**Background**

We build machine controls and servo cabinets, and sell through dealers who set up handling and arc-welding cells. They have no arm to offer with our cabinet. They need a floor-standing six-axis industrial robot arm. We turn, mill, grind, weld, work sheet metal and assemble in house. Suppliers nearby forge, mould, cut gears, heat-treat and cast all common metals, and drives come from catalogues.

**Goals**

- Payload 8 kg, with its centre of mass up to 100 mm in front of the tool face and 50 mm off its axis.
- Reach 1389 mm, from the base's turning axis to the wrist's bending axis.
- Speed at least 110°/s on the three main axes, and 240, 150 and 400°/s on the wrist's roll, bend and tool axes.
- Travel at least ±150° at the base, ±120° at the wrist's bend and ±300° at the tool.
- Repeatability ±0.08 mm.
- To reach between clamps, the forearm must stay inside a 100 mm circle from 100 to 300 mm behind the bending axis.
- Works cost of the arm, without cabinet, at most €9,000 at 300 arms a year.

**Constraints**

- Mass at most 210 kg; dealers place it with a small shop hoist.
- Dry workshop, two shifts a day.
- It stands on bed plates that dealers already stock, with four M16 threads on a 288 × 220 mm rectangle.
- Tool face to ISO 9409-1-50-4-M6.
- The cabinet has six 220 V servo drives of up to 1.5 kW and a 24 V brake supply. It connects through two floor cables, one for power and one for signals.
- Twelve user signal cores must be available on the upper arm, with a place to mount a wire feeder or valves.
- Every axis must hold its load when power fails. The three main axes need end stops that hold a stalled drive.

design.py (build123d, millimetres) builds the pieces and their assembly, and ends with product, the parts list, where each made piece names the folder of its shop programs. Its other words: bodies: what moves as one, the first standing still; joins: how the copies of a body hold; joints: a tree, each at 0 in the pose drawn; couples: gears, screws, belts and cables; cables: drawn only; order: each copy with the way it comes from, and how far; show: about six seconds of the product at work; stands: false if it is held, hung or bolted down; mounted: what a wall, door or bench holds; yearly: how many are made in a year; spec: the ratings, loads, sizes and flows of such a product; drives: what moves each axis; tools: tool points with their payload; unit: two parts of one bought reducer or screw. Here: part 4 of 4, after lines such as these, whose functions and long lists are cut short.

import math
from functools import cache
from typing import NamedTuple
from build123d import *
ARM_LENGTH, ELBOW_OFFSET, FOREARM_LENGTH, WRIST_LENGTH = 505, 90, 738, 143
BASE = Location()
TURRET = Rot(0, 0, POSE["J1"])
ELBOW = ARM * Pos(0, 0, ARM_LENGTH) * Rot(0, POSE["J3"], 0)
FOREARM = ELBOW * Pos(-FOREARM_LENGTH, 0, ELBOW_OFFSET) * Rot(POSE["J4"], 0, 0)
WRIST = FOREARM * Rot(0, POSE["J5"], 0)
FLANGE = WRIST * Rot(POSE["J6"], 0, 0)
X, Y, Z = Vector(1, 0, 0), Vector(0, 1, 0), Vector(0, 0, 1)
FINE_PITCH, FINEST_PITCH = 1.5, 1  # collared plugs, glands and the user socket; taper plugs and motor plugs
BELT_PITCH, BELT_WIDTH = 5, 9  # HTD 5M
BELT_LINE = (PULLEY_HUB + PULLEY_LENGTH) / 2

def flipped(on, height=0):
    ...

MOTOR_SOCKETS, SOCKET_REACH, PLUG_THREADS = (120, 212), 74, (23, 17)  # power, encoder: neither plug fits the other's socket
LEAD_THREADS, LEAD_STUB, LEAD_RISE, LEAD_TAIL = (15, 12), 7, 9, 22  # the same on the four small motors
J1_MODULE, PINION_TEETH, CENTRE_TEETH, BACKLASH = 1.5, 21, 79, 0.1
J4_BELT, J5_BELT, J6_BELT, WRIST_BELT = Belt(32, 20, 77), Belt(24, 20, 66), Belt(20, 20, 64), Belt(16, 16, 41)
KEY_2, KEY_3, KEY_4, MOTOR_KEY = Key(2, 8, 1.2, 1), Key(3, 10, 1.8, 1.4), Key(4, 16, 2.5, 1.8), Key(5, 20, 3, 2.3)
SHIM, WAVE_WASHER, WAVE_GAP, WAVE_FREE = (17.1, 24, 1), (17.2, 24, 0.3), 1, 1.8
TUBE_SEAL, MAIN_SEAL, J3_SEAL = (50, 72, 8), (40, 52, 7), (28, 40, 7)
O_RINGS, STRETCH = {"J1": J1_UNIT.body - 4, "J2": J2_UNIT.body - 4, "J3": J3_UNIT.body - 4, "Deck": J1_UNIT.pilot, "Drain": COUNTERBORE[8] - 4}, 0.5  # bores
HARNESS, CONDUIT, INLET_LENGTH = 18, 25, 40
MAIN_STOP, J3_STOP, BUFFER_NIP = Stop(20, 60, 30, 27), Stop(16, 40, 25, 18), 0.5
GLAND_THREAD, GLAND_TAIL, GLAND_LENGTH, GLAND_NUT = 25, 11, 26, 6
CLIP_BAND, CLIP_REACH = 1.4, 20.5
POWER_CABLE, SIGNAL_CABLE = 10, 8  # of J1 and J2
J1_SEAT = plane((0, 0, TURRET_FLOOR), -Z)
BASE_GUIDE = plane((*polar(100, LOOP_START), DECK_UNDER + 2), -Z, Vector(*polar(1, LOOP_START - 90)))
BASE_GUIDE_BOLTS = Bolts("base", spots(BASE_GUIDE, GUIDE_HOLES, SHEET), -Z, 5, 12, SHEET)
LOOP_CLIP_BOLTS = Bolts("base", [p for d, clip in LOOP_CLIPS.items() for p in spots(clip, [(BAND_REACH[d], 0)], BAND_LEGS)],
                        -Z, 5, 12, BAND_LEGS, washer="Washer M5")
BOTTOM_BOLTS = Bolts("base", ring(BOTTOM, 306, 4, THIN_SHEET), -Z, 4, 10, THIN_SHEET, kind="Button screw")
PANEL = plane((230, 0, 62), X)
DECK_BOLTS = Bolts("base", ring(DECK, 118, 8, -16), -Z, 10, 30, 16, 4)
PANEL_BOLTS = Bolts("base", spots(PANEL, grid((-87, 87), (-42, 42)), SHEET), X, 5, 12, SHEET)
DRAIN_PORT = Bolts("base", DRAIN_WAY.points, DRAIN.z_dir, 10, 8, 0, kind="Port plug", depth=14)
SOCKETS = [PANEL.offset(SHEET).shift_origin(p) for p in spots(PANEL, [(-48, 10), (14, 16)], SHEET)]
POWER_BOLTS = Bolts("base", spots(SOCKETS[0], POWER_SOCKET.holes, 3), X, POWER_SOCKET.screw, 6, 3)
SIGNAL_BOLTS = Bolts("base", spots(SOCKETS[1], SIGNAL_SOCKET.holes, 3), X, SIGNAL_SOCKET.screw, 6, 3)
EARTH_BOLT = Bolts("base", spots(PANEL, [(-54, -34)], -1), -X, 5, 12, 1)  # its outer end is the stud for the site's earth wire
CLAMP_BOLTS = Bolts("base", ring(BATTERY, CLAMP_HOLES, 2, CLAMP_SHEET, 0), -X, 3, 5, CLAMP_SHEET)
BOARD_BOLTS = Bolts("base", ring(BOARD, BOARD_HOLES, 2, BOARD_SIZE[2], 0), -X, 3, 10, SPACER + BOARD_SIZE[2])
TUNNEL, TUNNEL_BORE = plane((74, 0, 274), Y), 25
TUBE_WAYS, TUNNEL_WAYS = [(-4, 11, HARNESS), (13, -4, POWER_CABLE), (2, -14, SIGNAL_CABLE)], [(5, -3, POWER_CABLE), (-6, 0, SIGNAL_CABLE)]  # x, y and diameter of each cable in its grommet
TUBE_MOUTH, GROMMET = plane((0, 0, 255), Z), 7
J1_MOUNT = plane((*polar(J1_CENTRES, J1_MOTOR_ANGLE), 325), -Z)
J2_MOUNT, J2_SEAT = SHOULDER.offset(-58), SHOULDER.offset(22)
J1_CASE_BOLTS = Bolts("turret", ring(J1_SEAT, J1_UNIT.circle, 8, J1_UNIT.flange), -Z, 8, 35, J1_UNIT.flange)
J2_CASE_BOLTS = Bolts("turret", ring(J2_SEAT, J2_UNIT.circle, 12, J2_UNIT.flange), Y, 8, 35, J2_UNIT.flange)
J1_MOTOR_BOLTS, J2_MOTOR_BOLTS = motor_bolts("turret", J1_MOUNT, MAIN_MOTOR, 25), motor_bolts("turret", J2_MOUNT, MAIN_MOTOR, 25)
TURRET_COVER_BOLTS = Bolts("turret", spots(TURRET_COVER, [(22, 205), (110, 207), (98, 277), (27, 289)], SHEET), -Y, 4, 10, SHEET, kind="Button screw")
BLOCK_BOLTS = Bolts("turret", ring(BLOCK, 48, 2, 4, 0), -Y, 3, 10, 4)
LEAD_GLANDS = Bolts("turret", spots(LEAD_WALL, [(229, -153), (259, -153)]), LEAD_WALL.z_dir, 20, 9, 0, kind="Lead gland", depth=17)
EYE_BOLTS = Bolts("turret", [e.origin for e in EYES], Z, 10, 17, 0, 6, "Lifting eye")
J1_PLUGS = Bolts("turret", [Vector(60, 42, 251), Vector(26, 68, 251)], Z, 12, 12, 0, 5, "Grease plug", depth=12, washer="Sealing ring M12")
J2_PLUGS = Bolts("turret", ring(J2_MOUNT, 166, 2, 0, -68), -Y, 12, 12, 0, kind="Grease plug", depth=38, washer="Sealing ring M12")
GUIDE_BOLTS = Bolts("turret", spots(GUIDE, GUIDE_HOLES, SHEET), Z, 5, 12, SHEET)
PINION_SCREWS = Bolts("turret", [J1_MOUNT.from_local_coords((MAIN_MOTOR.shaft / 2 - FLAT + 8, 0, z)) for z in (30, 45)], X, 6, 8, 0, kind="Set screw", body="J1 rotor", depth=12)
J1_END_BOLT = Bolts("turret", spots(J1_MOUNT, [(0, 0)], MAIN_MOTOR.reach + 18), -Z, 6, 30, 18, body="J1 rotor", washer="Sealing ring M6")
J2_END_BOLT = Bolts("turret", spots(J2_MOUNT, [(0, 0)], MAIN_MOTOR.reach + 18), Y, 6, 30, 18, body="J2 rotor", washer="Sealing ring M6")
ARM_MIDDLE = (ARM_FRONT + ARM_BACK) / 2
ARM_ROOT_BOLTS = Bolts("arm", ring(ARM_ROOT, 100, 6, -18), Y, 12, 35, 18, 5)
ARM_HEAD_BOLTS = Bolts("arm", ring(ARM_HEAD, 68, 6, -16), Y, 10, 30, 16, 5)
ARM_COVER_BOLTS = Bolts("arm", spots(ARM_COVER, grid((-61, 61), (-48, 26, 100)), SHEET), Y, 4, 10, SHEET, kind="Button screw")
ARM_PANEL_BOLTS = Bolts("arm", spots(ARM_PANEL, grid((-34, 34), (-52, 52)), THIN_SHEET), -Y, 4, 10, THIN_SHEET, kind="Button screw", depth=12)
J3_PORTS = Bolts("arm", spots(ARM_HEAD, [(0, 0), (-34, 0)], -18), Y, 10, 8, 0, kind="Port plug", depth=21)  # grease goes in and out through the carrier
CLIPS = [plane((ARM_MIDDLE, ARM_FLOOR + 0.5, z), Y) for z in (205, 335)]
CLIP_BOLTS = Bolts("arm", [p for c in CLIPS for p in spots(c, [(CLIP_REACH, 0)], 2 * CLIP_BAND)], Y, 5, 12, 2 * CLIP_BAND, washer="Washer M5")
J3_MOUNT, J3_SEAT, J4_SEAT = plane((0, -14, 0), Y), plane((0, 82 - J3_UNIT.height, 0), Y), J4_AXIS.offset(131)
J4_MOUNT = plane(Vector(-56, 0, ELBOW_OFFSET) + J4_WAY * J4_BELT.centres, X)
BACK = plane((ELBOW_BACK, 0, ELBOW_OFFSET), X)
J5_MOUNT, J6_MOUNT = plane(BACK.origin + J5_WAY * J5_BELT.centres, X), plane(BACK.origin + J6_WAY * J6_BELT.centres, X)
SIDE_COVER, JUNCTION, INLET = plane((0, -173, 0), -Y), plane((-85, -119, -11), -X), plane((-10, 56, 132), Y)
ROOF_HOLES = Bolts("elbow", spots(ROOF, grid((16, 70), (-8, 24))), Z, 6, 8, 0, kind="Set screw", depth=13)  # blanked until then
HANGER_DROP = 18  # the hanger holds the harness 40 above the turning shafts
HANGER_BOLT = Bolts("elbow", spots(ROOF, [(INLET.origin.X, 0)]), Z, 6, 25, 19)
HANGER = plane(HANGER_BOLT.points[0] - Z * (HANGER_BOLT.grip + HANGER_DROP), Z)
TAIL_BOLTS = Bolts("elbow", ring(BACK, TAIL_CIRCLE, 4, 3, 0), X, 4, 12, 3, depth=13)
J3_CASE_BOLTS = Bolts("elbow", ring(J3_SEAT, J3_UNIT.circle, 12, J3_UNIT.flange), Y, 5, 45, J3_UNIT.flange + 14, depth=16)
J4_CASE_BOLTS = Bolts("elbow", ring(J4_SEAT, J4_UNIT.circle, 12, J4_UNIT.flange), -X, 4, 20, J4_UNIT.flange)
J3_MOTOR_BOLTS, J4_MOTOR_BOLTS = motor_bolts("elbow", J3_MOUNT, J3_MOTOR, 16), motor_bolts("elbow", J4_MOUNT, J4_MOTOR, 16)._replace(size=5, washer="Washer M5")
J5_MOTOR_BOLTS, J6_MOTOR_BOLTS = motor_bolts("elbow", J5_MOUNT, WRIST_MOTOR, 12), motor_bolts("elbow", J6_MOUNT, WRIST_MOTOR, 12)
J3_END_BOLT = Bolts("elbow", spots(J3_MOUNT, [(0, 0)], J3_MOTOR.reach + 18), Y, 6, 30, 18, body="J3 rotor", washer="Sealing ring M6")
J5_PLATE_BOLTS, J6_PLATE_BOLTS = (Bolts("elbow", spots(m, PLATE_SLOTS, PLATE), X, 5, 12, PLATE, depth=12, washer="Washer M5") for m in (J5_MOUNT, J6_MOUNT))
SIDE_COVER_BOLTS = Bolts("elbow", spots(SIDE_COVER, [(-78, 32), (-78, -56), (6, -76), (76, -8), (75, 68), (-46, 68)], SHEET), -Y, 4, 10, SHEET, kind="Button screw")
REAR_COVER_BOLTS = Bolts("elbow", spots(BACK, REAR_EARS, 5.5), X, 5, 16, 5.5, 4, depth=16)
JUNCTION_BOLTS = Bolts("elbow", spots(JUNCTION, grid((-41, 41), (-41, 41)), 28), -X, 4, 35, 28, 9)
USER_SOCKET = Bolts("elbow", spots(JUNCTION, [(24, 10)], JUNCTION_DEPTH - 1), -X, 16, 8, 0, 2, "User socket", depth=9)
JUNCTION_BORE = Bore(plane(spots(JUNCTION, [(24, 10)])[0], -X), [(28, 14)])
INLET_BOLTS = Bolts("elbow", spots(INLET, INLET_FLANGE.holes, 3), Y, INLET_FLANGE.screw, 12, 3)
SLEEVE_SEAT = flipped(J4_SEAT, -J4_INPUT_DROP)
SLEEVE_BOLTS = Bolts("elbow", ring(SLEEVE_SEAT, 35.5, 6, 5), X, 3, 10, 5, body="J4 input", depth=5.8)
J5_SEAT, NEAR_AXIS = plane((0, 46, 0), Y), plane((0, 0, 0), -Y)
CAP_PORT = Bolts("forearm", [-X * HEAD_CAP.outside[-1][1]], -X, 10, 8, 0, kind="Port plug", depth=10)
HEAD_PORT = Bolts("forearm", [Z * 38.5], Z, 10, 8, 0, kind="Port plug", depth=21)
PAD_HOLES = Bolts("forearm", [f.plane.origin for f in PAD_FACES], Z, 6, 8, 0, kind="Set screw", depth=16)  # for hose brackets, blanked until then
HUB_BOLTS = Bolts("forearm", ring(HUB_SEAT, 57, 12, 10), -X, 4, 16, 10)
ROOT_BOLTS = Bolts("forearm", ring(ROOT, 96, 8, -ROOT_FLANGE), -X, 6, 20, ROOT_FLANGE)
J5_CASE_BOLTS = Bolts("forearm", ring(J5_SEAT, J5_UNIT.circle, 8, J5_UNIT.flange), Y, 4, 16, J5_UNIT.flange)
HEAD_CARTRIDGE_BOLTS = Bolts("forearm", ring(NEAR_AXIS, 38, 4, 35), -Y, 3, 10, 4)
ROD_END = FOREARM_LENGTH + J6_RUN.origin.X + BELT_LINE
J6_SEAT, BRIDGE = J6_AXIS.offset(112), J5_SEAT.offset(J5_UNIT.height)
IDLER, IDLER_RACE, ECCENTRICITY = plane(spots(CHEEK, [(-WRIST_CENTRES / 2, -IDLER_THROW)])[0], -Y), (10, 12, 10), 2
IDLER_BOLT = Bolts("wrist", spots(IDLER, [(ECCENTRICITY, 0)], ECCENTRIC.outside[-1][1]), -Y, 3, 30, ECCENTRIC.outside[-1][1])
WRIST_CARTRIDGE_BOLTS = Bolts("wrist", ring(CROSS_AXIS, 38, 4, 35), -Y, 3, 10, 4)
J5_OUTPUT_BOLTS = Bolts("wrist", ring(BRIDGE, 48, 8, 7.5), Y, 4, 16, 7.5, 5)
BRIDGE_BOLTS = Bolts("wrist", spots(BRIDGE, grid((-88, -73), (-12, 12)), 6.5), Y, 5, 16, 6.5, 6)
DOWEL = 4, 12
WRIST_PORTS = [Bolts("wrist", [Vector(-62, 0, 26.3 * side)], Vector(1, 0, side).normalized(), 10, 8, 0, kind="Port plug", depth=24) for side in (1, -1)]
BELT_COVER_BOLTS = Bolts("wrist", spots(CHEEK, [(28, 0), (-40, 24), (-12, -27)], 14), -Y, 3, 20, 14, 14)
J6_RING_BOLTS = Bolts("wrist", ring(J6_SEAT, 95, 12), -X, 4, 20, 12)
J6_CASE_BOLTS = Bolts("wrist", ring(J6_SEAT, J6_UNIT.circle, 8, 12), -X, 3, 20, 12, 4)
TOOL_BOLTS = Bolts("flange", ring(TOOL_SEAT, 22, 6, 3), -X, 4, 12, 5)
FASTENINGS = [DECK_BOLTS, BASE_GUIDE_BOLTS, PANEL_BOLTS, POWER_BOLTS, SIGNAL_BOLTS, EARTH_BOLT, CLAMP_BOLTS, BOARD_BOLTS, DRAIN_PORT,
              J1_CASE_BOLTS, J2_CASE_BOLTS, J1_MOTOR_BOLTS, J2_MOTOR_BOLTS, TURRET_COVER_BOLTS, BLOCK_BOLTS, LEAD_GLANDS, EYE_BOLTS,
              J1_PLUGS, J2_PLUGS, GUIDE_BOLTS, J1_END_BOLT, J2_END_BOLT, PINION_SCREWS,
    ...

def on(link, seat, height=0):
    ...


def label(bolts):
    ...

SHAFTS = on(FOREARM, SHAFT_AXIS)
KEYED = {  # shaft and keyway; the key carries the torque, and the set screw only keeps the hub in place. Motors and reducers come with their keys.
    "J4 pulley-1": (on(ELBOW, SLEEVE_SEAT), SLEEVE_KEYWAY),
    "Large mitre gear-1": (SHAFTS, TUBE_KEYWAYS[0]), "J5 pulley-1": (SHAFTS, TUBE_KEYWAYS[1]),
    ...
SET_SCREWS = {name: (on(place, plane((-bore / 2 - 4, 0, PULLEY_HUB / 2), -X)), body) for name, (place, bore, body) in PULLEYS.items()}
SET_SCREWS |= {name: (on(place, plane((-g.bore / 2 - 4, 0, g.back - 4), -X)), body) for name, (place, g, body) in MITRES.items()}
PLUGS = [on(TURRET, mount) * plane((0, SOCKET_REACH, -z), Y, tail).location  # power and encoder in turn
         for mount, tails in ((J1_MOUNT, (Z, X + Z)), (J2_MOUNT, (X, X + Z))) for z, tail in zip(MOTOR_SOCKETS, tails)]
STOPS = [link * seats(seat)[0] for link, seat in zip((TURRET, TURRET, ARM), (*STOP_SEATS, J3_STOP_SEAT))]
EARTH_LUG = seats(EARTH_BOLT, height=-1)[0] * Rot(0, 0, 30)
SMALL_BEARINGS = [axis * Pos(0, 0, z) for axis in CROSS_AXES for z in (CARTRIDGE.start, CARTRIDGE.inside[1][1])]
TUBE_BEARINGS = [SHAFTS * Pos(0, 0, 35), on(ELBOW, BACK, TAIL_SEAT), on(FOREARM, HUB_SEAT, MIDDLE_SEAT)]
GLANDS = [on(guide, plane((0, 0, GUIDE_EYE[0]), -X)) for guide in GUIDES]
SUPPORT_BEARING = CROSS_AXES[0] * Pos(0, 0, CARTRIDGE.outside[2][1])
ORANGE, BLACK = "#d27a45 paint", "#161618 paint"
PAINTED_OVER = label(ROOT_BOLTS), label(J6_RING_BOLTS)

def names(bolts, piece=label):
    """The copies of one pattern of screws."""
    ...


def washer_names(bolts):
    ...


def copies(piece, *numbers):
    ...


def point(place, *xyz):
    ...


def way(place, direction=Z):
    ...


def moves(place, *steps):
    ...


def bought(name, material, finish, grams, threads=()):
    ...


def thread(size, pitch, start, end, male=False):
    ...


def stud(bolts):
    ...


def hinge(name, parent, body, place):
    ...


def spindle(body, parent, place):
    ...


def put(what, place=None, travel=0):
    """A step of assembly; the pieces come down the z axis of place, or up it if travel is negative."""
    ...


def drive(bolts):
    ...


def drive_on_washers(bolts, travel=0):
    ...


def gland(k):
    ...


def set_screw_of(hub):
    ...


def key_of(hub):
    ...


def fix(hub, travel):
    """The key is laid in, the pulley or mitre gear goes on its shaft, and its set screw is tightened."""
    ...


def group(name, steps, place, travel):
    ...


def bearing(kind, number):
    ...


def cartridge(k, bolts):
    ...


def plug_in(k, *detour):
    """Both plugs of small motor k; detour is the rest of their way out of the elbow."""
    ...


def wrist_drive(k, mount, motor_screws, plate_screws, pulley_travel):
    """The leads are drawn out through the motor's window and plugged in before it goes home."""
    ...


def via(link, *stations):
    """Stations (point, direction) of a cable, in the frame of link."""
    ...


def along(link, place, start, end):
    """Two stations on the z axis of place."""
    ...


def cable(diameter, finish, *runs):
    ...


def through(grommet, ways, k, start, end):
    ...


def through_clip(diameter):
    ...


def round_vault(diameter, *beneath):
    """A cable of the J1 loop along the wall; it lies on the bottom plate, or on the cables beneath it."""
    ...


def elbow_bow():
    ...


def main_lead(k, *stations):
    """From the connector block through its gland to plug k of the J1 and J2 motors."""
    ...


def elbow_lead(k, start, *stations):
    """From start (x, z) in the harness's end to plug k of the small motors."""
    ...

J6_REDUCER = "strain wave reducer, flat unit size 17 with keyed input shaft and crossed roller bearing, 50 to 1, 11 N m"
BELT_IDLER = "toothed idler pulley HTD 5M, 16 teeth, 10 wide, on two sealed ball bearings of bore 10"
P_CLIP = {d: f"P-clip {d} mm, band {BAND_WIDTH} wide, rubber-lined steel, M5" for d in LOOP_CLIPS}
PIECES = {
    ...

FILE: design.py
    "J6 wave generator": bought(J6_REDUCER, "alloy steel", "bright steel", 70),
    "Large mitre gear": bought("mitre bevel gear, module 1.5, 28 teeth, bore 17 with keyway, hardened", "steel", "bright steel", 70, [thread(4, 0.7, (-13.5, 0, 29), (-8.5, 0, 29))]),
    "Small mitre gear": bought("mitre bevel gear, module 1.25, 20 teeth, bore 9 with keyway, hardened", "steel", "bright steel", 22, [thread(4, 0.7, (-8.5, 0, 18), (-4.5, 0, 18))]),
    **{name: bought(f"timing pulley HTD 5M, {teeth} teeth, 9 mm belt, {rim}, bore {bore} with keyway", "aluminium", "aluminium", grams,
                    [thread(4, 0.7, (-bore / 2 - 5, 0, 4), (-bore / 2, 0, 4))])
       for name, teeth, bore, rim, grams in (("Motor pulley", 20, 14, "two flanges", 26), ("J4 pulley", 32, 28, "no flanges", 50), ("J5 pulley", 24, 17, "no flanges", 33),
                                             ("J6 pulley", 20, 9, "no flanges", 25), ("Head pulley", 16, 8, "two flanges", 18), ("Wrist pulley", 16, 8, "no flanges", 16))},
    "Idler race": bought(BELT_IDLER, "bearing steel", "bright steel", 3),
    "Idler wheel": bought(BELT_IDLER, "aluminium", "aluminium", 8),
    **{f"Key {key.width}x{key.length}": bought(f"parallel key DIN6885 A {key.width} x {key.width} x {key.length}, steel C45", "steel C45", "bright steel", grams)
       for key, grams in ((KEY_2, 0.24), (KEY_3, 0.66), (KEY_4, 1.9))},
    **{name: bought(f"timing belt HTD 5M, 9 wide, endless, {belt.teeth * BELT_PITCH} long", "rubber", "black rubber", round(belt.teeth / 6))
       for name, belt in (("J4 belt", J4_BELT), ("J5 belt", J5_BELT), ("J6 belt", J6_BELT), ("Wrist belt", WRIST_BELT))},
    **{f"{kind} bearing {side}": {"bought": f"BEARING {size}"} for kind, size in (("Cross", 688), ("Tube", 6803), ("Support", 6805)) for side in ("inner", "outer")},
    **{f"Centre bearing {side}": bought("thin section bearing 60 x 78 x 10, radial, 11.4 kN", "bearing steel", "bright steel", grams) for side, grams in (("inner", 43), ("outer", 60))},
    "Pinion bearing": bought("drawn cup needle bearing HK3520, 35 x 42 x 20", "bearing steel", "bright steel", 44),
    "Needle bearing": bought("drawn cup needle bearing HK0910, 9 x 13 x 10", "bearing steel", "bright steel", 4),
    "Steady bush": bought("plain bush 9 x 12 x 14, oiled sintered bronze", "sintered bronze", "bronze", 4.4),
    "Rod seal": bought("sealing ring for needle bearings G 9 x 13 x 3, NBR", "rubber NBR", "black rubber", 0.5),
    "Shim": bought("shim ring 17 x 24 x 1, steel, DIN 988", "steel", "bright steel", 1.8),
    "Wave washer": bought(f"wave spring washer 17 x 24 x 0.3, free height {WAVE_FREE}, 50 N at {WAVE_GAP} mm", "spring steel", "bright steel", 0.5) | {"flexible": True},
    "Dowel": {"bought": "ISO2338 {}x{}".format(*DOWEL)},
    **{name: bought("rotary shaft seal {} x {} x {}, type A, nbr".format(*size), "rubber NBR", "black rubber", grams)
       for name, size, grams in (("Tube seal", TUBE_SEAL, 25), ("Motor seal", MAIN_SEAL, 13), ("J3 seal", J3_SEAL, 8))},
    **{f"{axis} O-ring": bought(f"O-ring {bore} x 2, NBR", "rubber NBR", "black rubber", round(0.012 * (bore + 2), 2)) for axis, bore in O_RINGS.items()},
    "Sealing ring M6": bought("flat sealing ring DIN 7603 6 x 10 x 1, copper, for M6", "copper", "copper", 0.4),
    "Sealing ring M12": bought("flat sealing ring DIN 7603 12 x 16 x 1.5, copper, for M12", "copper", "copper", 1.1),
    "Tube spacer": bought("ground spacer ring 17 x 19.5 x 2", "steel", "bright steel", 1),
    "Cross spacer": bought("ground spacer ring 8 x 10 x 1", "steel", "bright steel", 0.2),
    "Thrust washer": bought("thrust washer 9 x 16 x 2, oiled sintered bronze", "bronze", "bronze", 2),
    "Gland": bought("split cable gland M25x1.5 for 13 to 18 mm, with collar for 25 mm conduit", "PA6", "black plastic", 20,
                    [thread(GLAND_THREAD, FINE_PITCH, (0, 0, 0), (0, 0, -GLAND_TAIL), True)]),
    "Gland nut": bought("split lock nut for cable gland M25x1.5", "PA6", "black plastic", 3, [thread(GLAND_THREAD, FINE_PITCH, (0, 0, GLAND_NUT), (0, 0, 0))]),
    "Conduit clip": bought("nylon P-clip 25 mm, 12 wide, M5, black", "PA6", "black plastic", 2.3),
    "Large loop clip": bought(P_CLIP[POWER_CABLE], "zinc steel", "zinc steel", 5.4),
    "Small loop clip": bought(P_CLIP[SIGNAL_CABLE], "zinc steel", "zinc steel", 4.9),
    "Large clip liner": bought(P_CLIP[POWER_CABLE], "rubber", "black rubber", 1.1) | {"flexible": True},
    "Small clip liner": bought(P_CLIP[SIGNAL_CABLE], "rubber", "black rubber", 0.9) | {"flexible": True},
    "Deck bush": bought("push-in conduit end bush for a 48 mm bore, with rounded lip", "PA6", "black plastic", 6),
    "Conduit inlet": bought("split flange fitting for 25 mm conduit, with strain relief for 18 mm cable", "PA6", "black plastic", 30),
    "Harness hanger": bought("hinged pipe clamp 18 mm, rubber-lined, with M6 boss", "steel", "zinc steel", 22, [thread(6, 1, (0, 0, HANGER_DROP), (0, 0, HANGER_DROP - 8))]),
    "Lead gland": bought("cable gland M20x1.5, IP68, with insert for two cables of 8 and 6 mm", "PA6", "black plastic", 11, stud(LEAD_GLANDS)),
    "Tube grommet": bought("slit cable entry grommet for a 54 mm hole, three cables", "rubber NBR", "black rubber", 16),
    "Tunnel grommet": bought("slit cable entry grommet for a 25 mm hole, two cables", "rubber NBR", "black rubber", 3),
    "Battery pad": bought("self-adhesive foam pad 40 x 14 x 3", "EPDM foam", "black rubber", 0.3),
    "Washer M5": {"bought": "ISO7089 M5"},
    "Earth nut": {"bought": "ISO4032 M5"},
    **{name: bought(f"angled circular plug M{size}, keyed, {poles}", "aluminium", finish, grams, [thread(size, FINEST_PITCH, (0, 0, 0), (0, 0, depth))])
       for name, size, poles, finish, grams, depth in (("Motor plug", PLUG_THREADS[0], "6 poles, 630 V 28 A", "#3f5a40 paint", 90, 11),
                                                       ("Encoder plug", PLUG_THREADS[1], "8 poles, screened, 60 V 3 A", "#3f5a40 paint", 60, 11),
                                                       ("Small motor plug", LEAD_THREADS[0], "6 poles, 630 V 14 A", "grey steel", 14, LEAD_STUB + 1),
                                                       ("Small encoder plug", LEAD_THREADS[1], "8 poles, screened, 30 V 2 A", "grey steel", 10, LEAD_STUB + 1))},
    "Power socket": bought("flanged circular power socket, shell 36, keyed, 47 poles, 500 V 13 A (22 A peak)", "aluminium", "grey steel", 170),
    "Signal socket": bought("flanged circular signal socket, shell 22, keyed, 55 poles, 60 V 3 A", "aluminium", "grey steel", 70),
    "Connector block": bought("multi-pole plug-in connector block, keyed, 500 V 25 A", "PA6", "grey plastic", 40),
    "User socket": bought("circular signal socket M16, 12 poles, 60 V 3 A, with cap", "brass", "chrome", 55, stud(USER_SOCKET)),
    "Battery pack": bought("lithium primary battery pack, two ER14505 cells, 3.6 V, with plug", "steel", "blue plastic", 40),
    "Board spacer": bought("spacer sleeve 3.2 x 6 x 5", "brass", "brass", 1),
    "Earth lug": bought("earth ring terminal M5, 2.5 mm2", "copper", "zinc steel", 2),
    "Lifting eye": bought("eye bolt DIN580 M10, 230 kg, steel C15E, zinc-plated", "forged steel C15E", "zinc steel", 93, stud(EYE_BOLTS)),
    "Grease plug": bought("screw plug DIN 908 M12x1.5", "steel", "blackened steel", 11, stud(J1_PLUGS)),
    "Port plug": bought("taper screw plug DIN906 M10x1, steel, hexagon socket 5", "steel", ORANGE, 3.9, stud(CAP_PORT)),
    **{name: bought(f"hardened dowel pin ISO8734 {stop.pin} m6 x {stop.length}", "hardened steel", "bright steel", grams)
       for name, stop, grams in (("Stop pin", MAIN_STOP, 147), ("Buffer pin", J3_STOP, 63))},
    **{name: bought(f"buffer sleeve {stop.sleeve} x {stop.proud} for a {stop.pin} pin, urethane rubber 90 Shore A", "urethane rubber", "black rubber", grams)
       for name, stop, grams in (("Stop bush", MAIN_STOP, 13), ("Buffer", J3_STOP, 6))},
    "Set screw M4x4": {"bought": "ISO4026 M4x4"},
    "Set screw M6x8": {"bought": "ISO4026 M6x8"},
    "Button screw M4x10": {"bought": "ISO7380 M4x10", "finish": ORANGE},
    **{label(b): {"bought": f"ISO4762 M{b.size}x{b.length}", "finish": ORANGE if label(b) in PAINTED_OVER else "blackened steel"}
       for b in FASTENINGS if b.kind == "Screw"},
}

BODIES = {
    "base": ["Base-1", "J1 reducer carrier-1"],
    "turret": ["Turret-1", "J1 reducer case-1", "J1 O-ring-1", "Tube seal-1", "Centre bearing outer-1", "Pinion bearing-1", "Connector block-1", "Turret cover-1",
               "Conduit guide-2", "Gland-2", "Gland nut-2", "Tube grommet-1", "Tunnel grommet-1", "J2 reducer case-1", "J2 O-ring-1",
               *[copy for piece in ("Motor seal", "Main motor", "Motor plug", "Encoder plug", "Stop pin", "Stop bush") for copy in copies(piece, 1, 2)]],
    "arm": ["Lower arm-1", "J2 reducer carrier-1", "J3 reducer carrier-1", "Arm cover-1", "Arm panel-1", "Buffer pin-1", "Buffer-1", *copies("Conduit clip", 1, 2)],
    "elbow": ["Elbow housing-1", "J3 adapter-1", "J3 reducer case-1", "J3 O-ring-1", "J3 seal-1", "J3 motor-1", "J4 motor-1", "J4 reducer case-1", "Side cover-1",
              "Rear cover-1", "Junction cover-1", "Conduit inlet-1", "Harness hanger-1", "Tube bearing outer-2", "J4 belt-1", "J5 belt-1", "J6 belt-1", "Tail holder-1",
              *copies("Wrist motor", 1, 2), *copies("Motor plate", 1, 2), *copies("Small motor plug", 1, 2, 3, 4), *copies("Small encoder plug", 1, 2, 3, 4)],
    "forearm": ["Forearm-1", "J4 reducer output-1", "J4 hub-1", "Head cap-1", "Cartridge-1", "J5 reducer case-1", *copies("Tube bearing outer", 1, 3),
                "Support bearing inner-1", *copies("Cross bearing outer", 1, 2)],
    "wrist": ["Wrist body-1", "J5 reducer output-1", "Side plate-1", "Belt cover-1", "J6 ring-1", "J6 reducer case-1", "Cartridge-2", "Wrist belt-1",
              "Support bearing outer-1", "Idler eccentric-1", "Idler race-1", *copies("Cross bearing outer", 3, 4), *copies("Dowel", 1, 2)],
    "flange": ["Tool flange-1", "J6 reducer output-1"],
    "J1 input": ["J1 centre gear-1", "Centre bearing inner-1"],
    "J1 rotor": ["Main rotor-1", "J1 pinion-1"],
    "J2 rotor": ["Main rotor-2", "J2 input gear-1"],
    "J3 rotor": ["J3 rotor-1", "J3 input gear-1"],
    "J4 input": ["J4 wave generator-1", "J4 sleeve-1"],
    "J4 rotor": ["J4 rotor-1"],
    "J5 input": ["J5 wave generator-1"],
    "J5 shaft": ["J5 tube-1", "Rod seal-1", "Wave washer-1", *copies("Tube bearing inner", 1, 2, 3), *copies("Needle bearing", 1, 2),
                 *copies("Steady bush", 1, 2), *copies("Tube spacer", 1, 2), *copies("Shim", 1, 2)],
    "J5 rotor": ["Wrist rotor-1"],
    "J6 input": ["J6 wave generator-1"],
    "J6 wrist shaft": ["Cross shaft-2", *copies("Cross bearing inner", 3, 4), *copies("Cross spacer", 3, 4)],
    "J6 head shaft": ["Cross shaft-1", *copies("Cross bearing inner", 1, 2), *copies("Cross spacer", 1, 2)],
    "J6 idler": ["Idler wheel-1"],
    "J6 shaft": ["J6 rod-1", *copies("Thrust washer", 1, 2)],
    "J6 rotor": ["Wrist rotor-2"],
}
for pattern in FASTENINGS:
    BODIES[pattern.body or pattern.link] += names(pattern) + washer_names(pattern)
for wheel, (_, carrier) in SET_SCREWS.items():
    BODIES[carrier] += [wheel, set_screw_of(wheel)] + ([key_of(wheel)] if wheel in KEYED else [])

AT_J1, AT_J2, AT_J3, AT_J4 = on(TURRET, J1_MOUNT), on(TURRET, J2_SEAT), on(ELBOW, J3_SEAT), on(ELBOW, J4_SEAT)
AT_J5, AT_J6, AT_PANEL, AT_BACK = on(FOREARM, J5_SEAT), on(WRIST, J6_SEAT), on(BASE, PANEL), on(ELBOW, BACK)

ORDER = [
    put("Base-1"), put("Cable tube-1", BASE, 60), put("Deck O-ring-1", BASE, 140), put("Drain O-ring-1", BASE, 60), drive(DRAIN_PORT),
    *group("turret", [
        put("Turret-1"), put("Tube seal-1", BASE, -70), put("Pinion bearing-1", AT_J1, -105), put("Motor seal-1", AT_J1, -20), put("Motor seal-2", AT_J2, -20),
        *group("J1 reducer", [put(["J1 reducer case-1", "J1 reducer carrier-1", "J1 centre gear-1"]), put("J1 O-ring-1", BASE, 50),
                              put(bearing("Centre", 1), BASE, 15)], BASE, -55),
        drive(J1_CASE_BOLTS), *[put(f"Stop {part}-{k}", STOPS[k - 1], 40) for k in (1, 2) for part in ("pin", "bush")], drive(EYE_BOLTS), drive(LEAD_GLANDS),
        *drive_on_washers(J1_PLUGS), *drive_on_washers(J2_PLUGS)], BASE, 140),
    drive(DECK_BOLTS), put("Deck bush-1", BASE, -115), put("Conduit guide-1", BASE, -110), drive(BASE_GUIDE_BOLTS),
    *[put([f"{size} loop clip-1", f"{size} clip liner-1"], BASE, -110) for size in ("Large", "Small")], *drive_on_washers(LOOP_CLIP_BOLTS), *gland(1),
    {"put": ["Tube grommet-1"], "path": moves(TURRET, (0, 0, 25), (0, 80, 0))}, put("Tunnel grommet-1", AT_J2, 40),
    *group("J1 motor", [put(["Main motor-1", "Main rotor-1"]), put("J1 pinion-1", AT_J1, 60), *drive_on_washers(J1_END_BOLT, 80), drive(PINION_SCREWS)], AT_J1, -140),
    drive(J1_MOTOR_BOLTS),
    *group("J2 reducer", [put(["J2 reducer case-1", "J2 reducer carrier-1"]), put("J2 O-ring-1", AT_J2, -30)], AT_J2, 70), drive(J2_CASE_BOLTS),
    *group("J2 motor", [put(["Main motor-2", "Main rotor-2"]), put("J2 input gear-1", AT_J2, 60), *drive_on_washers(J2_END_BOLT)], AT_J2, -110),
    drive(J2_MOTOR_BOLTS),
    put("Lower arm-1", AT_J2, 30), drive(ARM_ROOT_BOLTS), put("Buffer pin-1", STOPS[2], 30), put("Buffer-1", STOPS[2], 30),
    put("Arm panel-1", AT_J2, -10), drive(ARM_PANEL_BOLTS),
    *group("elbow", [
        put("Elbow housing-1"),
        *group("J4 reducer", [put(["J4 reducer case-1", "J4 reducer output-1", "J4 wave generator-1"]), put("J4 sleeve-1", AT_J4, -20),
                              drive(SLEEVE_BOLTS), *fix("J4 pulley-1", 30)], AT_J4, 140), drive(J4_CASE_BOLTS),
        *group("J4 motor", [put(["J4 motor-1", "J4 rotor-1"]), *fix("Motor pulley-1", 30)], AT_J4, 140),
        put("J4 belt-1") | {"in_place": "threaded"},  # hooked over the motor's pulley and slid onto the plain one
        *drive_on_washers(J4_MOTOR_BOLTS), *plug_in(2, (20, 0, -50), (0, -120, 0)),
        {"put": ["Harness hanger-1"], "path": moves(ELBOW, (0, -45, -5), (0, 0, -140), (0, -140, 0))}, drive(HANGER_BOLT), drive(ROOF_HOLES),
        *group("J3 adapter", [put("J3 adapter-1"), put("J3 seal-1", AT_J3, -20)], AT_J3, 110),
        *group("J3 reducer", [put(["J3 reducer case-1", "J3 reducer carrier-1"]), put("J3 O-ring-1", AT_J3, -30)], AT_J3, 70), drive(J3_CASE_BOLTS),
        *group("J3 motor", [put(["J3 motor-1", "J3 rotor-1"]), put("J3 input gear-1", AT_J3, 40), *drive_on_washers(J3_END_BOLT)], AT_J3, -230),
        drive(J3_MOTOR_BOLTS), *plug_in(1, (0, -20, 0))], AT_J3, -40),
    drive(ARM_HEAD_BOLTS), drive(J3_PORTS),
    *group("J4 hub", [put("J4 hub-1"), put(bearing("Tube", 3), AT_J4, 65)], AT_J4, 20), drive(HUB_BOLTS),
    *group("forearm", [put("Forearm-1"), put(bearing("Tube", 1), SHAFTS, -85)], AT_J4, 20),
    *[{"put": [screw], "path": [list(Vector(way(FOREARM, d)) * 70) for d in (-X, p - X * p.X)]} for screw, p in zip(names(ROOT_BOLTS), ROOT_BOLTS.points)],
    *group("drive shafts", [
        put("J5 tube-1"), put("Steady bush-1", SHAFTS, -300), put("Steady bush-2", SHAFTS, 300), put("Needle bearing-1", SHAFTS, -15),
        put("Needle bearing-2", SHAFTS, 18), put("Tube spacer-1", SHAFTS, -20), *fix("Large mitre gear-1", -20),
        *group("J6 rod", [put("J6 rod-1"), put("Thrust washer-1", SHAFTS, -20), *fix("Small mitre gear-1", -20)], SHAFTS, -ROD_END),
        put("Rod seal-1", SHAFTS, 30)], SHAFTS, -ROD_END - 45),
    *group("tail bearing", [put("Tail holder-1"), put(bearing("Tube", 2), AT_BACK, 15)], AT_BACK, 60), drive(TAIL_BOLTS),
    drive(PAD_HOLES), put("Head cap-1", SHAFTS, -20), drive(CAP_PORT), drive(HEAD_PORT),
    *group("J5 reducer", [put(["J5 reducer case-1", "J5 reducer output-1", "J5 wave generator-1"]), *fix("Large mitre gear-2", -20)], AT_J5, 60),
    drive(J5_CASE_BOLTS), *cartridge(1, HEAD_CARTRIDGE_BOLTS), put(bearing("Support", 1), SUPPORT_BEARING, 35),
    *group("wrist", [
        put("Wrist body-1"), put(copies("Dowel", 1, 2), AT_J5, 10), *map(drive, WRIST_PORTS), put("J6 ring-1", AT_J6, 15), drive(J6_RING_BOLTS),
        *group("J6 reducer", [put(["J6 reducer case-1", "J6 reducer output-1", "J6 wave generator-1"]), *fix("Small mitre gear-4", -20)], AT_J6, 55),
        drive(J6_CASE_BOLTS), put("Tool flange-1", AT_J6, 10), drive(TOOL_BOLTS), *cartridge(2, WRIST_CARTRIDGE_BOLTS)], AT_J5, -140),
    put("Side plate-1", AT_J5, 15), drive(J5_OUTPUT_BOLTS), drive(BRIDGE_BOLTS),
    put(copies("Cross spacer", 2, 4), AT_J5, -30), *fix("Head pulley-1", 30), *fix("Wrist pulley-1", 30),
    put("Wrist belt-1") | {"in_place": "threaded"},  # it goes on slack; then the eccentric is turned until it is taut, and clamped
    *group("idler", [put("Idler eccentric-1"), put(["Idler race-1", "Idler wheel-1"], AT_J5, -15)], AT_J5, -30), drive(IDLER_BOLT),
    put("Belt cover-1", AT_J5, -30), drive(BELT_COVER_BOLTS),
    *[put(piece, AT_BACK, 55) for piece in ("Tube spacer-2", "Shim-1", "Wave washer-1", "Shim-2")],
    *fix("J5 pulley-1", 50), put("Thrust washer-2", AT_BACK, 30), *fix("J6 pulley-1", -30),
    *wrist_drive(1, J5_MOUNT, J5_MOTOR_BOLTS, J5_PLATE_BOLTS, -30), *wrist_drive(2, J6_MOUNT, J6_MOTOR_BOLTS, J6_PLATE_BOLTS, 30),
    # With its motor plate loose, each belt is hooked over the motor's pulley and slid onto the plain one, then tensioned in the plate's slots.
    put("J5 belt-1") | {"in_place": "threaded"}, put("J6 belt-1") | {"in_place": "threaded"},
    put("Rear cover-1", AT_BACK, 60), drive(REAR_COVER_BOLTS), put("Side cover-1", AT_J3, -10), drive(SIDE_COVER_BOLTS),
    put("Junction cover-1", AT_J4, 110), drive(JUNCTION_BOLTS), drive(USER_SOCKET),
    put("Conduit guide-2", BASE, 15), drive(GUIDE_BOLTS), *gland(2), put("Conduit inlet-1", AT_J3, 15), drive(INLET_BOLTS),
    put(copies("Conduit clip", 1, 2), AT_J2, 45), *drive_on_washers(CLIP_BOLTS), put("Arm cover-1", AT_J2, 10), drive(ARM_COVER_BOLTS),
    put("Connector block-1", AT_J2, -45), drive(BLOCK_BOLTS), put("Turret cover-1", AT_J2, -15), drive(TURRET_COVER_BOLTS),
    *[put(f"{kind} plug-{k // 2 + 1}", PLUGS[k], 14) for k, kind in enumerate(["Motor", "Encoder"] * 2)],
    *group("connector plate", [
        put("Connector plate-1"), put(["Power socket-1", "Signal socket-1"], AT_PANEL, 20), drive(POWER_BOLTS), drive(SIGNAL_BOLTS),
        put("Earth lug-1", AT_PANEL, -15), drive(EARTH_BOLT),
        put("Earth nut-1", AT_PANEL, 12), put("Battery pad-1", AT_PANEL, -20),
        put("Battery pack-1", AT_PANEL, -20), put("Battery clamp-1", AT_PANEL, -20), drive(CLAMP_BOLTS),
        put(copies("Board spacer", 1, 2), AT_PANEL, -20), put("Battery board-1", AT_PANEL, -20), drive(BOARD_BOLTS)], AT_PANEL, 35),
    drive(PANEL_BOLTS), put("Bottom plate-1", BASE, -15), drive(BOTTOM_BOLTS),
]

HANGER_MOUTH, FAN_OUT, CONDUIT_LINE = HANGER.origin + Y * 7, HANGER.origin - Y * 12, CLIPS[0].origin.Y + CLIP_BAND + CONDUIT / 2
AT_TUBE, AT_TUNNEL = on(TURRET, TUBE_MOUTH), on(TURRET, TUNNEL)

product = {
    "name": "Six-axis industrial robot arm, 8 kg",
    "yearly": 300,
    "pieces": PIECES,
    "bodies": BODIES,

    "joins": [["Battery pad-1", "Connector plate-1", "glue"], ["Steady bush-1", "J5 tube-1", "glue"], ["Steady bush-2", "J5 tube-1", "glue"]] + [[*pair, "press"] for pair in [
        ("Cable tube-1", "Base-1"), ("Tube seal-1", "Turret-1"), ("Motor seal-1", "Turret-1"), ("Motor seal-2", "Turret-1"),
        ("J3 seal-1", "J3 adapter-1"), ("Head cap-1", "Forearm-1"), ("Needle bearing-1", "J5 tube-1"), ("Needle bearing-2", "J5 tube-1"),
        ("Rod seal-1", "J5 tube-1"), ("Idler race-1", "Idler eccentric-1"), ("Pinion bearing-1", "Turret-1"), ("Tube grommet-1", "Turret-1"),
        ("Tunnel grommet-1", "Turret-1"), ("Stop pin-1", "Turret-1"), ("Stop pin-2", "Turret-1"), ("Buffer pin-1", "Lower arm-1"),
        ("Stop bush-1", "Stop pin-1"), ("Stop bush-2", "Stop pin-2"), ("Buffer-1", "Buffer pin-1"), ("Deck bush-1", "Base-1"),
        # One ring of each ball bearing is pressed; the other slides.
        ("Tube bearing outer-1", "Forearm-1"), ("Tube bearing outer-2", "Tail holder-1"), ("Tube bearing outer-3", "J4 hub-1"),
        ("Centre bearing inner-1", "J1 centre gear-1"), ("Support bearing inner-1", "Cartridge-1"),
        *[(f"Cross bearing inner-{k}", f"Cross shaft-{(k + 1) // 2}") for k in (1, 2, 3, 4)]]],
    "joints": [
        hinge("J1", "base", "turret", on(BASE, flipped(J1_SEAT))), hinge("J2", "turret", "arm", AT_J2), hinge("J3", "arm", "elbow", AT_J3),
        hinge("J4", "elbow", "forearm", on(ELBOW, flipped(J4_SEAT))), hinge("J5", "forearm", "wrist", AT_J5), hinge("J6", "wrist", "flange", AT_J6),
        spindle("J1 input", "turret", on(BASE, flipped(J1_SEAT))), spindle("J1 rotor", "turret", on(TURRET, flipped(J1_MOUNT))),
        spindle("J2 rotor", "turret", on(TURRET, J2_MOUNT)), spindle("J3 rotor", "elbow", on(ELBOW, J3_MOUNT)),
        spindle("J4 input", "elbow", on(ELBOW, SLEEVE_SEAT)), spindle("J4 rotor", "elbow", on(ELBOW, J4_MOUNT)),
        spindle("J5 input", "forearm", AT_J5), spindle("J5 shaft", "forearm", TUBE_BEARINGS[0]), spindle("J5 rotor", "elbow", on(ELBOW, J5_MOUNT)),
        spindle("J6 input", "wrist", AT_J6), spindle("J6 wrist shaft", "wrist", SMALL_BEARINGS[2]), spindle("J6 head shaft", "forearm", SMALL_BEARINGS[0]),
        spindle("J6 shaft", "forearm", TUBE_BEARINGS[0]), spindle("J6 rotor", "elbow", on(ELBOW, J6_MOUNT)), spindle("J6 idler", "wrist", on(WRIST, IDLER, BELT_LINE)),
    ],
    # The J5 and J6 shafts run on the J4 axis and the wrist belt on the J5 axis, so J4 also turns both wrist drives and J5 turns J6's.
    "couples": [
        {"follows": "J1 input", "drive": "J1", "ratio": -32.54, "between": ["J1 centre gear-1", "J1 reducer carrier-1"], "unit": True},
        {"follows": "J1 rotor", "drive": "J1 input", "ratio": -CENTRE_TEETH / PINION_TEETH, "between": ["J1 pinion-1", "J1 centre gear-1"]},
        {"follows": "J2 rotor", "drive": "J2", "ratio": 121, "between": ["J2 input gear-1", "J2 reducer carrier-1"], "unit": True},
        {"follows": "J3 rotor", "drive": "J3", "ratio": -121, "between": ["J3 input gear-1", "J3 reducer carrier-1"], "unit": True},
        {"follows": "J4 input", "drive": "J4", "ratio": -50, "between": ["J4 wave generator-1", "J4 reducer output-1"], "unit": True},
        {"follows": "J4 rotor", "drive": "J4 input", "between": ["Motor pulley-1", "J4 pulley-1"], "belt": "J4 belt-1"},
        {"follows": "J5 input", "drive": "J5", "ratio": -80, "between": ["J5 wave generator-1", "J5 reducer output-1"], "unit": True},
        {"follows": "J5 shaft", "drive": "J5 input", "ratio": -1, "between": ["Large mitre gear-1", "Large mitre gear-2"]},
        {"follows": "J5 rotor", "drive": "J5 shaft", "between": ["Motor pulley-2", "J5 pulley-1"], "belt": "J5 belt-1"},
        {"follows": "J6 input", "drive": "J6", "ratio": -50, "between": ["J6 wave generator-1", "J6 reducer output-1"], "unit": True},
        {"follows": "J6 wrist shaft", "drive": "J6 input", "ratio": -1, "between": ["Small mitre gear-3", "Small mitre gear-4"]},
        {"follows": "J6 head shaft", "drive": "J6 wrist shaft", "between": ["Head pulley-1", "Wrist pulley-1"], "belt": "Wrist belt-1"},
        {"follows": "J6 idler", "drive": "J6 wrist shaft", "between": ["Idler wheel-1", "Wrist pulley-1"], "belt": "Wrist belt-1"},
        {"follows": "J6 shaft", "drive": "J6 head shaft", "ratio": -1, "between": ["Small mitre gear-1", "Small mitre gear-2"]},
        {"follows": "J6 rotor", "drive": "J6 shaft", "between": ["Motor pulley-3", "J6 pulley-1"], "belt": "J6 belt-1"},
    ],
    "drives": [  # rated is the lesser of the reducer's rating and the motor's torque through the gearing
        {"joint": "J1", "by": ["Main motor-1", "Main rotor-1"], "rated": 490, "peak": 1225, "speed": 130, "brake": True},
        {"joint": "J2", "by": ["Main motor-2", "Main rotor-2"], "rated": 580, "peak": 1500, "speed": 130, "brake": True},
        {"joint": "J3", "by": ["J3 motor-1", "J3 rotor-1"], "rated": 230, "peak": 610, "speed": 130, "brake": True},
        {"joint": "J4", "by": ["J4 motor-1", "J4 rotor-1"], "rated": 39, "peak": 98, "speed": 270, "brake": True},
        {"joint": "J5", "by": ["Wrist motor-1", "Wrist rotor-1"], "rated": 24, "peak": 51, "speed": 170, "brake": True, "with": "J4"},
        {"joint": "J6", "by": ["Wrist motor-2", "Wrist rotor-2"], "rated": 11, "peak": 23, "speed": 455, "brake": True, "with": "J5"},
    ],
    "tools": [{"on": "Tool flange-1", "at": point(FLANGE, -WRIST_LENGTH, 0, 0), "payload_kg": 8}],
    # The cabinet (three-phase 380 V, 3 kW) holds six servo drives, the 24 V supply and the two-channel stop circuit, which cuts the
    # drives and drops the brakes. Its floor cables end at two sockets of different sizes: Power socket-1 (18 phases, 12 brake poles, earth)
    #   and Signal socket-1 (24 encoder, 12 thermistor and 12 user poles).
    # Rails: motor phases 220 V from each drive (J1, J2 6 A, 18 A peak; J3 4 A, 12 A; J4 2.6 A, 8 A; J5, J6 1.6 A, 5 A);
    #   brakes 24 V 3 A from the cabinet's brake relays; encoders 5 V 0.9 A from the drives; encoder backup 3.6 V 0.5 mA from the battery board.
    # J1 and J2: a power and a signal cable rise through the cable tube to the connector block; from there each motor has a lead for
    #   phases, brake and earth, and one for encoder and thermistor.
    # J3 to J6 and the user socket: cores from both sockets form one harness, which rises through the cable tube beside them and goes on
    #   in split conduit into the elbow. Past its hanger it parts into a power and a screened encoder lead for each motor, and the user
    #   lead (24 V 1 A a core). Its small plugs pass the cable tube and the inlet's hole, so it is changed as a whole.
    # All three are PUR robot cable, rated for a twist of +-360 degrees a metre. They are laid without twist at J1's zero, and greased;
    #   nothing grips or ties them between their clamps in the base and the turret's grommet.
    # The conduit is highly flexible corrugated PUR, rated for a moving bend of R50.
    "cables": [
        cable(HARNESS, "black rubber",  # J3 to J6
              along("base", GLANDS[0], GLAND_LENGTH, -GLAND_TAIL), via("base", ((-50, -115, 35), (-1, 0.3, -0.2))), round_vault(HARNESS),
              via("base", ((108, 4, 20), (-0.5, -1, 0.2)), ((42, -35, 50), (-1, 0.1, 0.5)), ((-11, 0, 125), (-0.1, 0.2, 1))),
              through(AT_TUBE, TUBE_WAYS, 0, -20, -GROMMET), via("turret", ((25, 57, 309), (0.45, 1, 0.15))), along("turret", GLANDS[1], -GLAND_TAIL, GLAND_LENGTH)),
        *[cable(d, "black rubber", via("base", (socket.from_local_coords((x, y, -14)), -X), (point(GLANDS[0], 0, 0, GLAND_LENGTH), BASE_GUIDE.x_dir)))  # its power and signal cores
          for d, socket, x, y in ((11, SOCKETS[0], 18, -8), (11, SOCKETS[1], 0, -7))],
        cable(CONDUIT, "black rubber",  # conduit
              along("turret", GLANDS[1], GLAND_LENGTH, GLAND_LENGTH + 2), via("turret", ((-153, 148, 383), Z)),
              via("arm", *[((ARM_MIDDLE, CONDUIT_LINE, z), Z) for z in (190, 370)], ((-23, 151, 421), (0.4, 0.7, 1))),
              elbow_bow(), via("elbow", (INLET.offset(INLET_LENGTH).origin, -Y))),
        cable(HARNESS, "black rubber", along("elbow", on(ELBOW, INLET), INLET_LENGTH, 0),
              via("elbow", ((INLET.origin + HANGER_MOUTH) / 2, (0, -1, 0.6)), (HANGER_MOUTH, -Y), (FAN_OUT, -Y))),
        cable(POWER_CABLE, "black rubber",  # J1 and J2 power
              via("base", ((216, -58, 66), -X), ((176, -52, 75), (-1, 0.2, 0.4))), through_clip(POWER_CABLE),
              via("base", ((-27, -123, 66), (-1, 0.1, -0.4))), round_vault(POWER_CABLE, HARNESS),
              via("base", ((99, 7, 38), (-0.9, -1, 0.4)), ((5, -5, 125), (-0.2, 0.1, 1))), through(AT_TUBE, TUBE_WAYS, 1, -20, -2),
              via("turret", ((18, 34, 287), (0.1, 1, -0.1)), ((54, 62, 274), (1, -0.2, -0.3)), ((81, 24, 274), (-0.1, -1, 0.3))),
              through(AT_TUNNEL, TUNNEL_WAYS, 0, 0, -122), via("turret", ((80, -155, 243), -Z))),
        cable(SIGNAL_CABLE, "black rubber",  # J1 and J2 signals
              via("base", ((216, 10, 84), -X), ((122, -1, 93), (-1, -0.4, 0.2))), through_clip(SIGNAL_CABLE),
              via("base", ((-60, -115, 71), (-1, 0.1, -0.3))), round_vault(SIGNAL_CABLE, HARNESS, POWER_CABLE),
              via("base", ((84, -19, 52), (-1, -0.6, 0.3)), ((-3, -11, 125), (-0.3, 0.1, 1))), through(AT_TUBE, TUBE_WAYS, 2, -20, 12),
              via("turret", ((14, 10, 296), (0.4, 1, 0.2)), ((41, 30, 294), (1, 0.1, -0.4))), through(AT_TUNNEL, TUNNEL_WAYS, 1, 0, -120), via("turret", ((64, -152, 243), -Z))),
        main_lead(0, ((-40, -160, 292), (0, -0.4, 1))), main_lead(1, ((-36, -170, 290), (0, -0.4, 1)), ((58, -180, 450), Z)), main_lead(2), main_lead(3),
        elbow_lead(0, (-4, -1), ((-13, -56, 112), -Z), ((-13, -56, 76), -Z), ((-12, -82, 50), -Y), ((-11, -138, 48), -Y)),  # J3
        elbow_lead(1, (4, -4), ((2, -46, 116), -Z), ((4, -46, 72), -Z), ((3, -72, 45), -Y), ((5, -140, 45), -Y)),
        elbow_lead(2, (-4, -5), ((-8, -50, 114), (0.6, -0.1, -0.9)), ((-13, -49, 70), (-0.6, -0.1, -0.8))),  # J4
        elbow_lead(3, (-5, 3), ((-8, -66, 116), (0.2, 0, -1)), ((-9, -71, 78), (-0.3, -0.4, -1)), ((-20, -92, 51), (-0.5, -0.7, -0.8))),
        elbow_lead(4, (5, 3)), elbow_lead(5, (0, 6)),  # J5
        elbow_lead(6, (5, -1), ((1, -55, 114), -Z), ((1, -56, 92), -Z)), elbow_lead(7, (0, 1), ((-4, -62, 110), -Z)),  # J6
        cable(7, "grey rubber",  # user signals
              via("elbow", (FAN_OUT - Z * 5, -Y), ((-6, -50, 114), -Z), ((-7, -51, 76), -Z), ((-27, -54, 45), (-1, -0.2, -0.3)), ((-48, -74, 9), (0, -1, -1)),
                  (JUNCTION_BORE.mouth.offset(-8).origin, -X), (USER_SOCKET.points[0] + X * 8, -X))),
        cable(3, "#7aa62c rubber", [["base", point(EARTH_LUG, -17, 0, 2.6), way(EARTH_LUG, -X)]],  # earth
              via("base", ((217, -76, 47), (-1, 0.1, 0.2)), ((200, -68, 66), (0, 0.3, 1)), ((216, -62, 80), X))),
        *[cable(1.6, lead, via("base", ((213, 18, z - 42), -X), ((198, 42, z - 20), (0, 1, 1)), ((217, 67, z), X)))  # cells to board
          for lead, z in (("red rubber", 82), ("black rubber", 85))],
        cable(4, "grey rubber", via("base", ((217, 61, 40), -X), ((190, 41, 62), (0, -1, 1)), ((216, 21, 83), X))),  # board to encoder lines
    ],
    "order": ORDER,
    "show": [
        {"move": {"J1": 20, "J2": -40, "J3": 38, "J4": -42, "J5": -97, "J6": 0}, "seconds": 1.5},
        {"move": {"J2": -5, "J3": 55, "J5": -139}, "seconds": 1},
        {"move": {"J1": 110, "J2": -45, "J3": 50, "J5": -104, "J6": 180}, "seconds": 1.5},
        {"move": {"J1": 60, "J2": 5, "J3": 60, "J4": 60, "J5": 10, "J6": -180}, "seconds": 1.5},
        {"move": {"J1": 0, "J2": 0, "J3": 0, "J4": 0, "J5": 0, "J6": 0}, "seconds": 1.2},
    ],
    "stands": False,
    "mounted": ["Base-1"],
    "spec": {"grams": 180000},
}
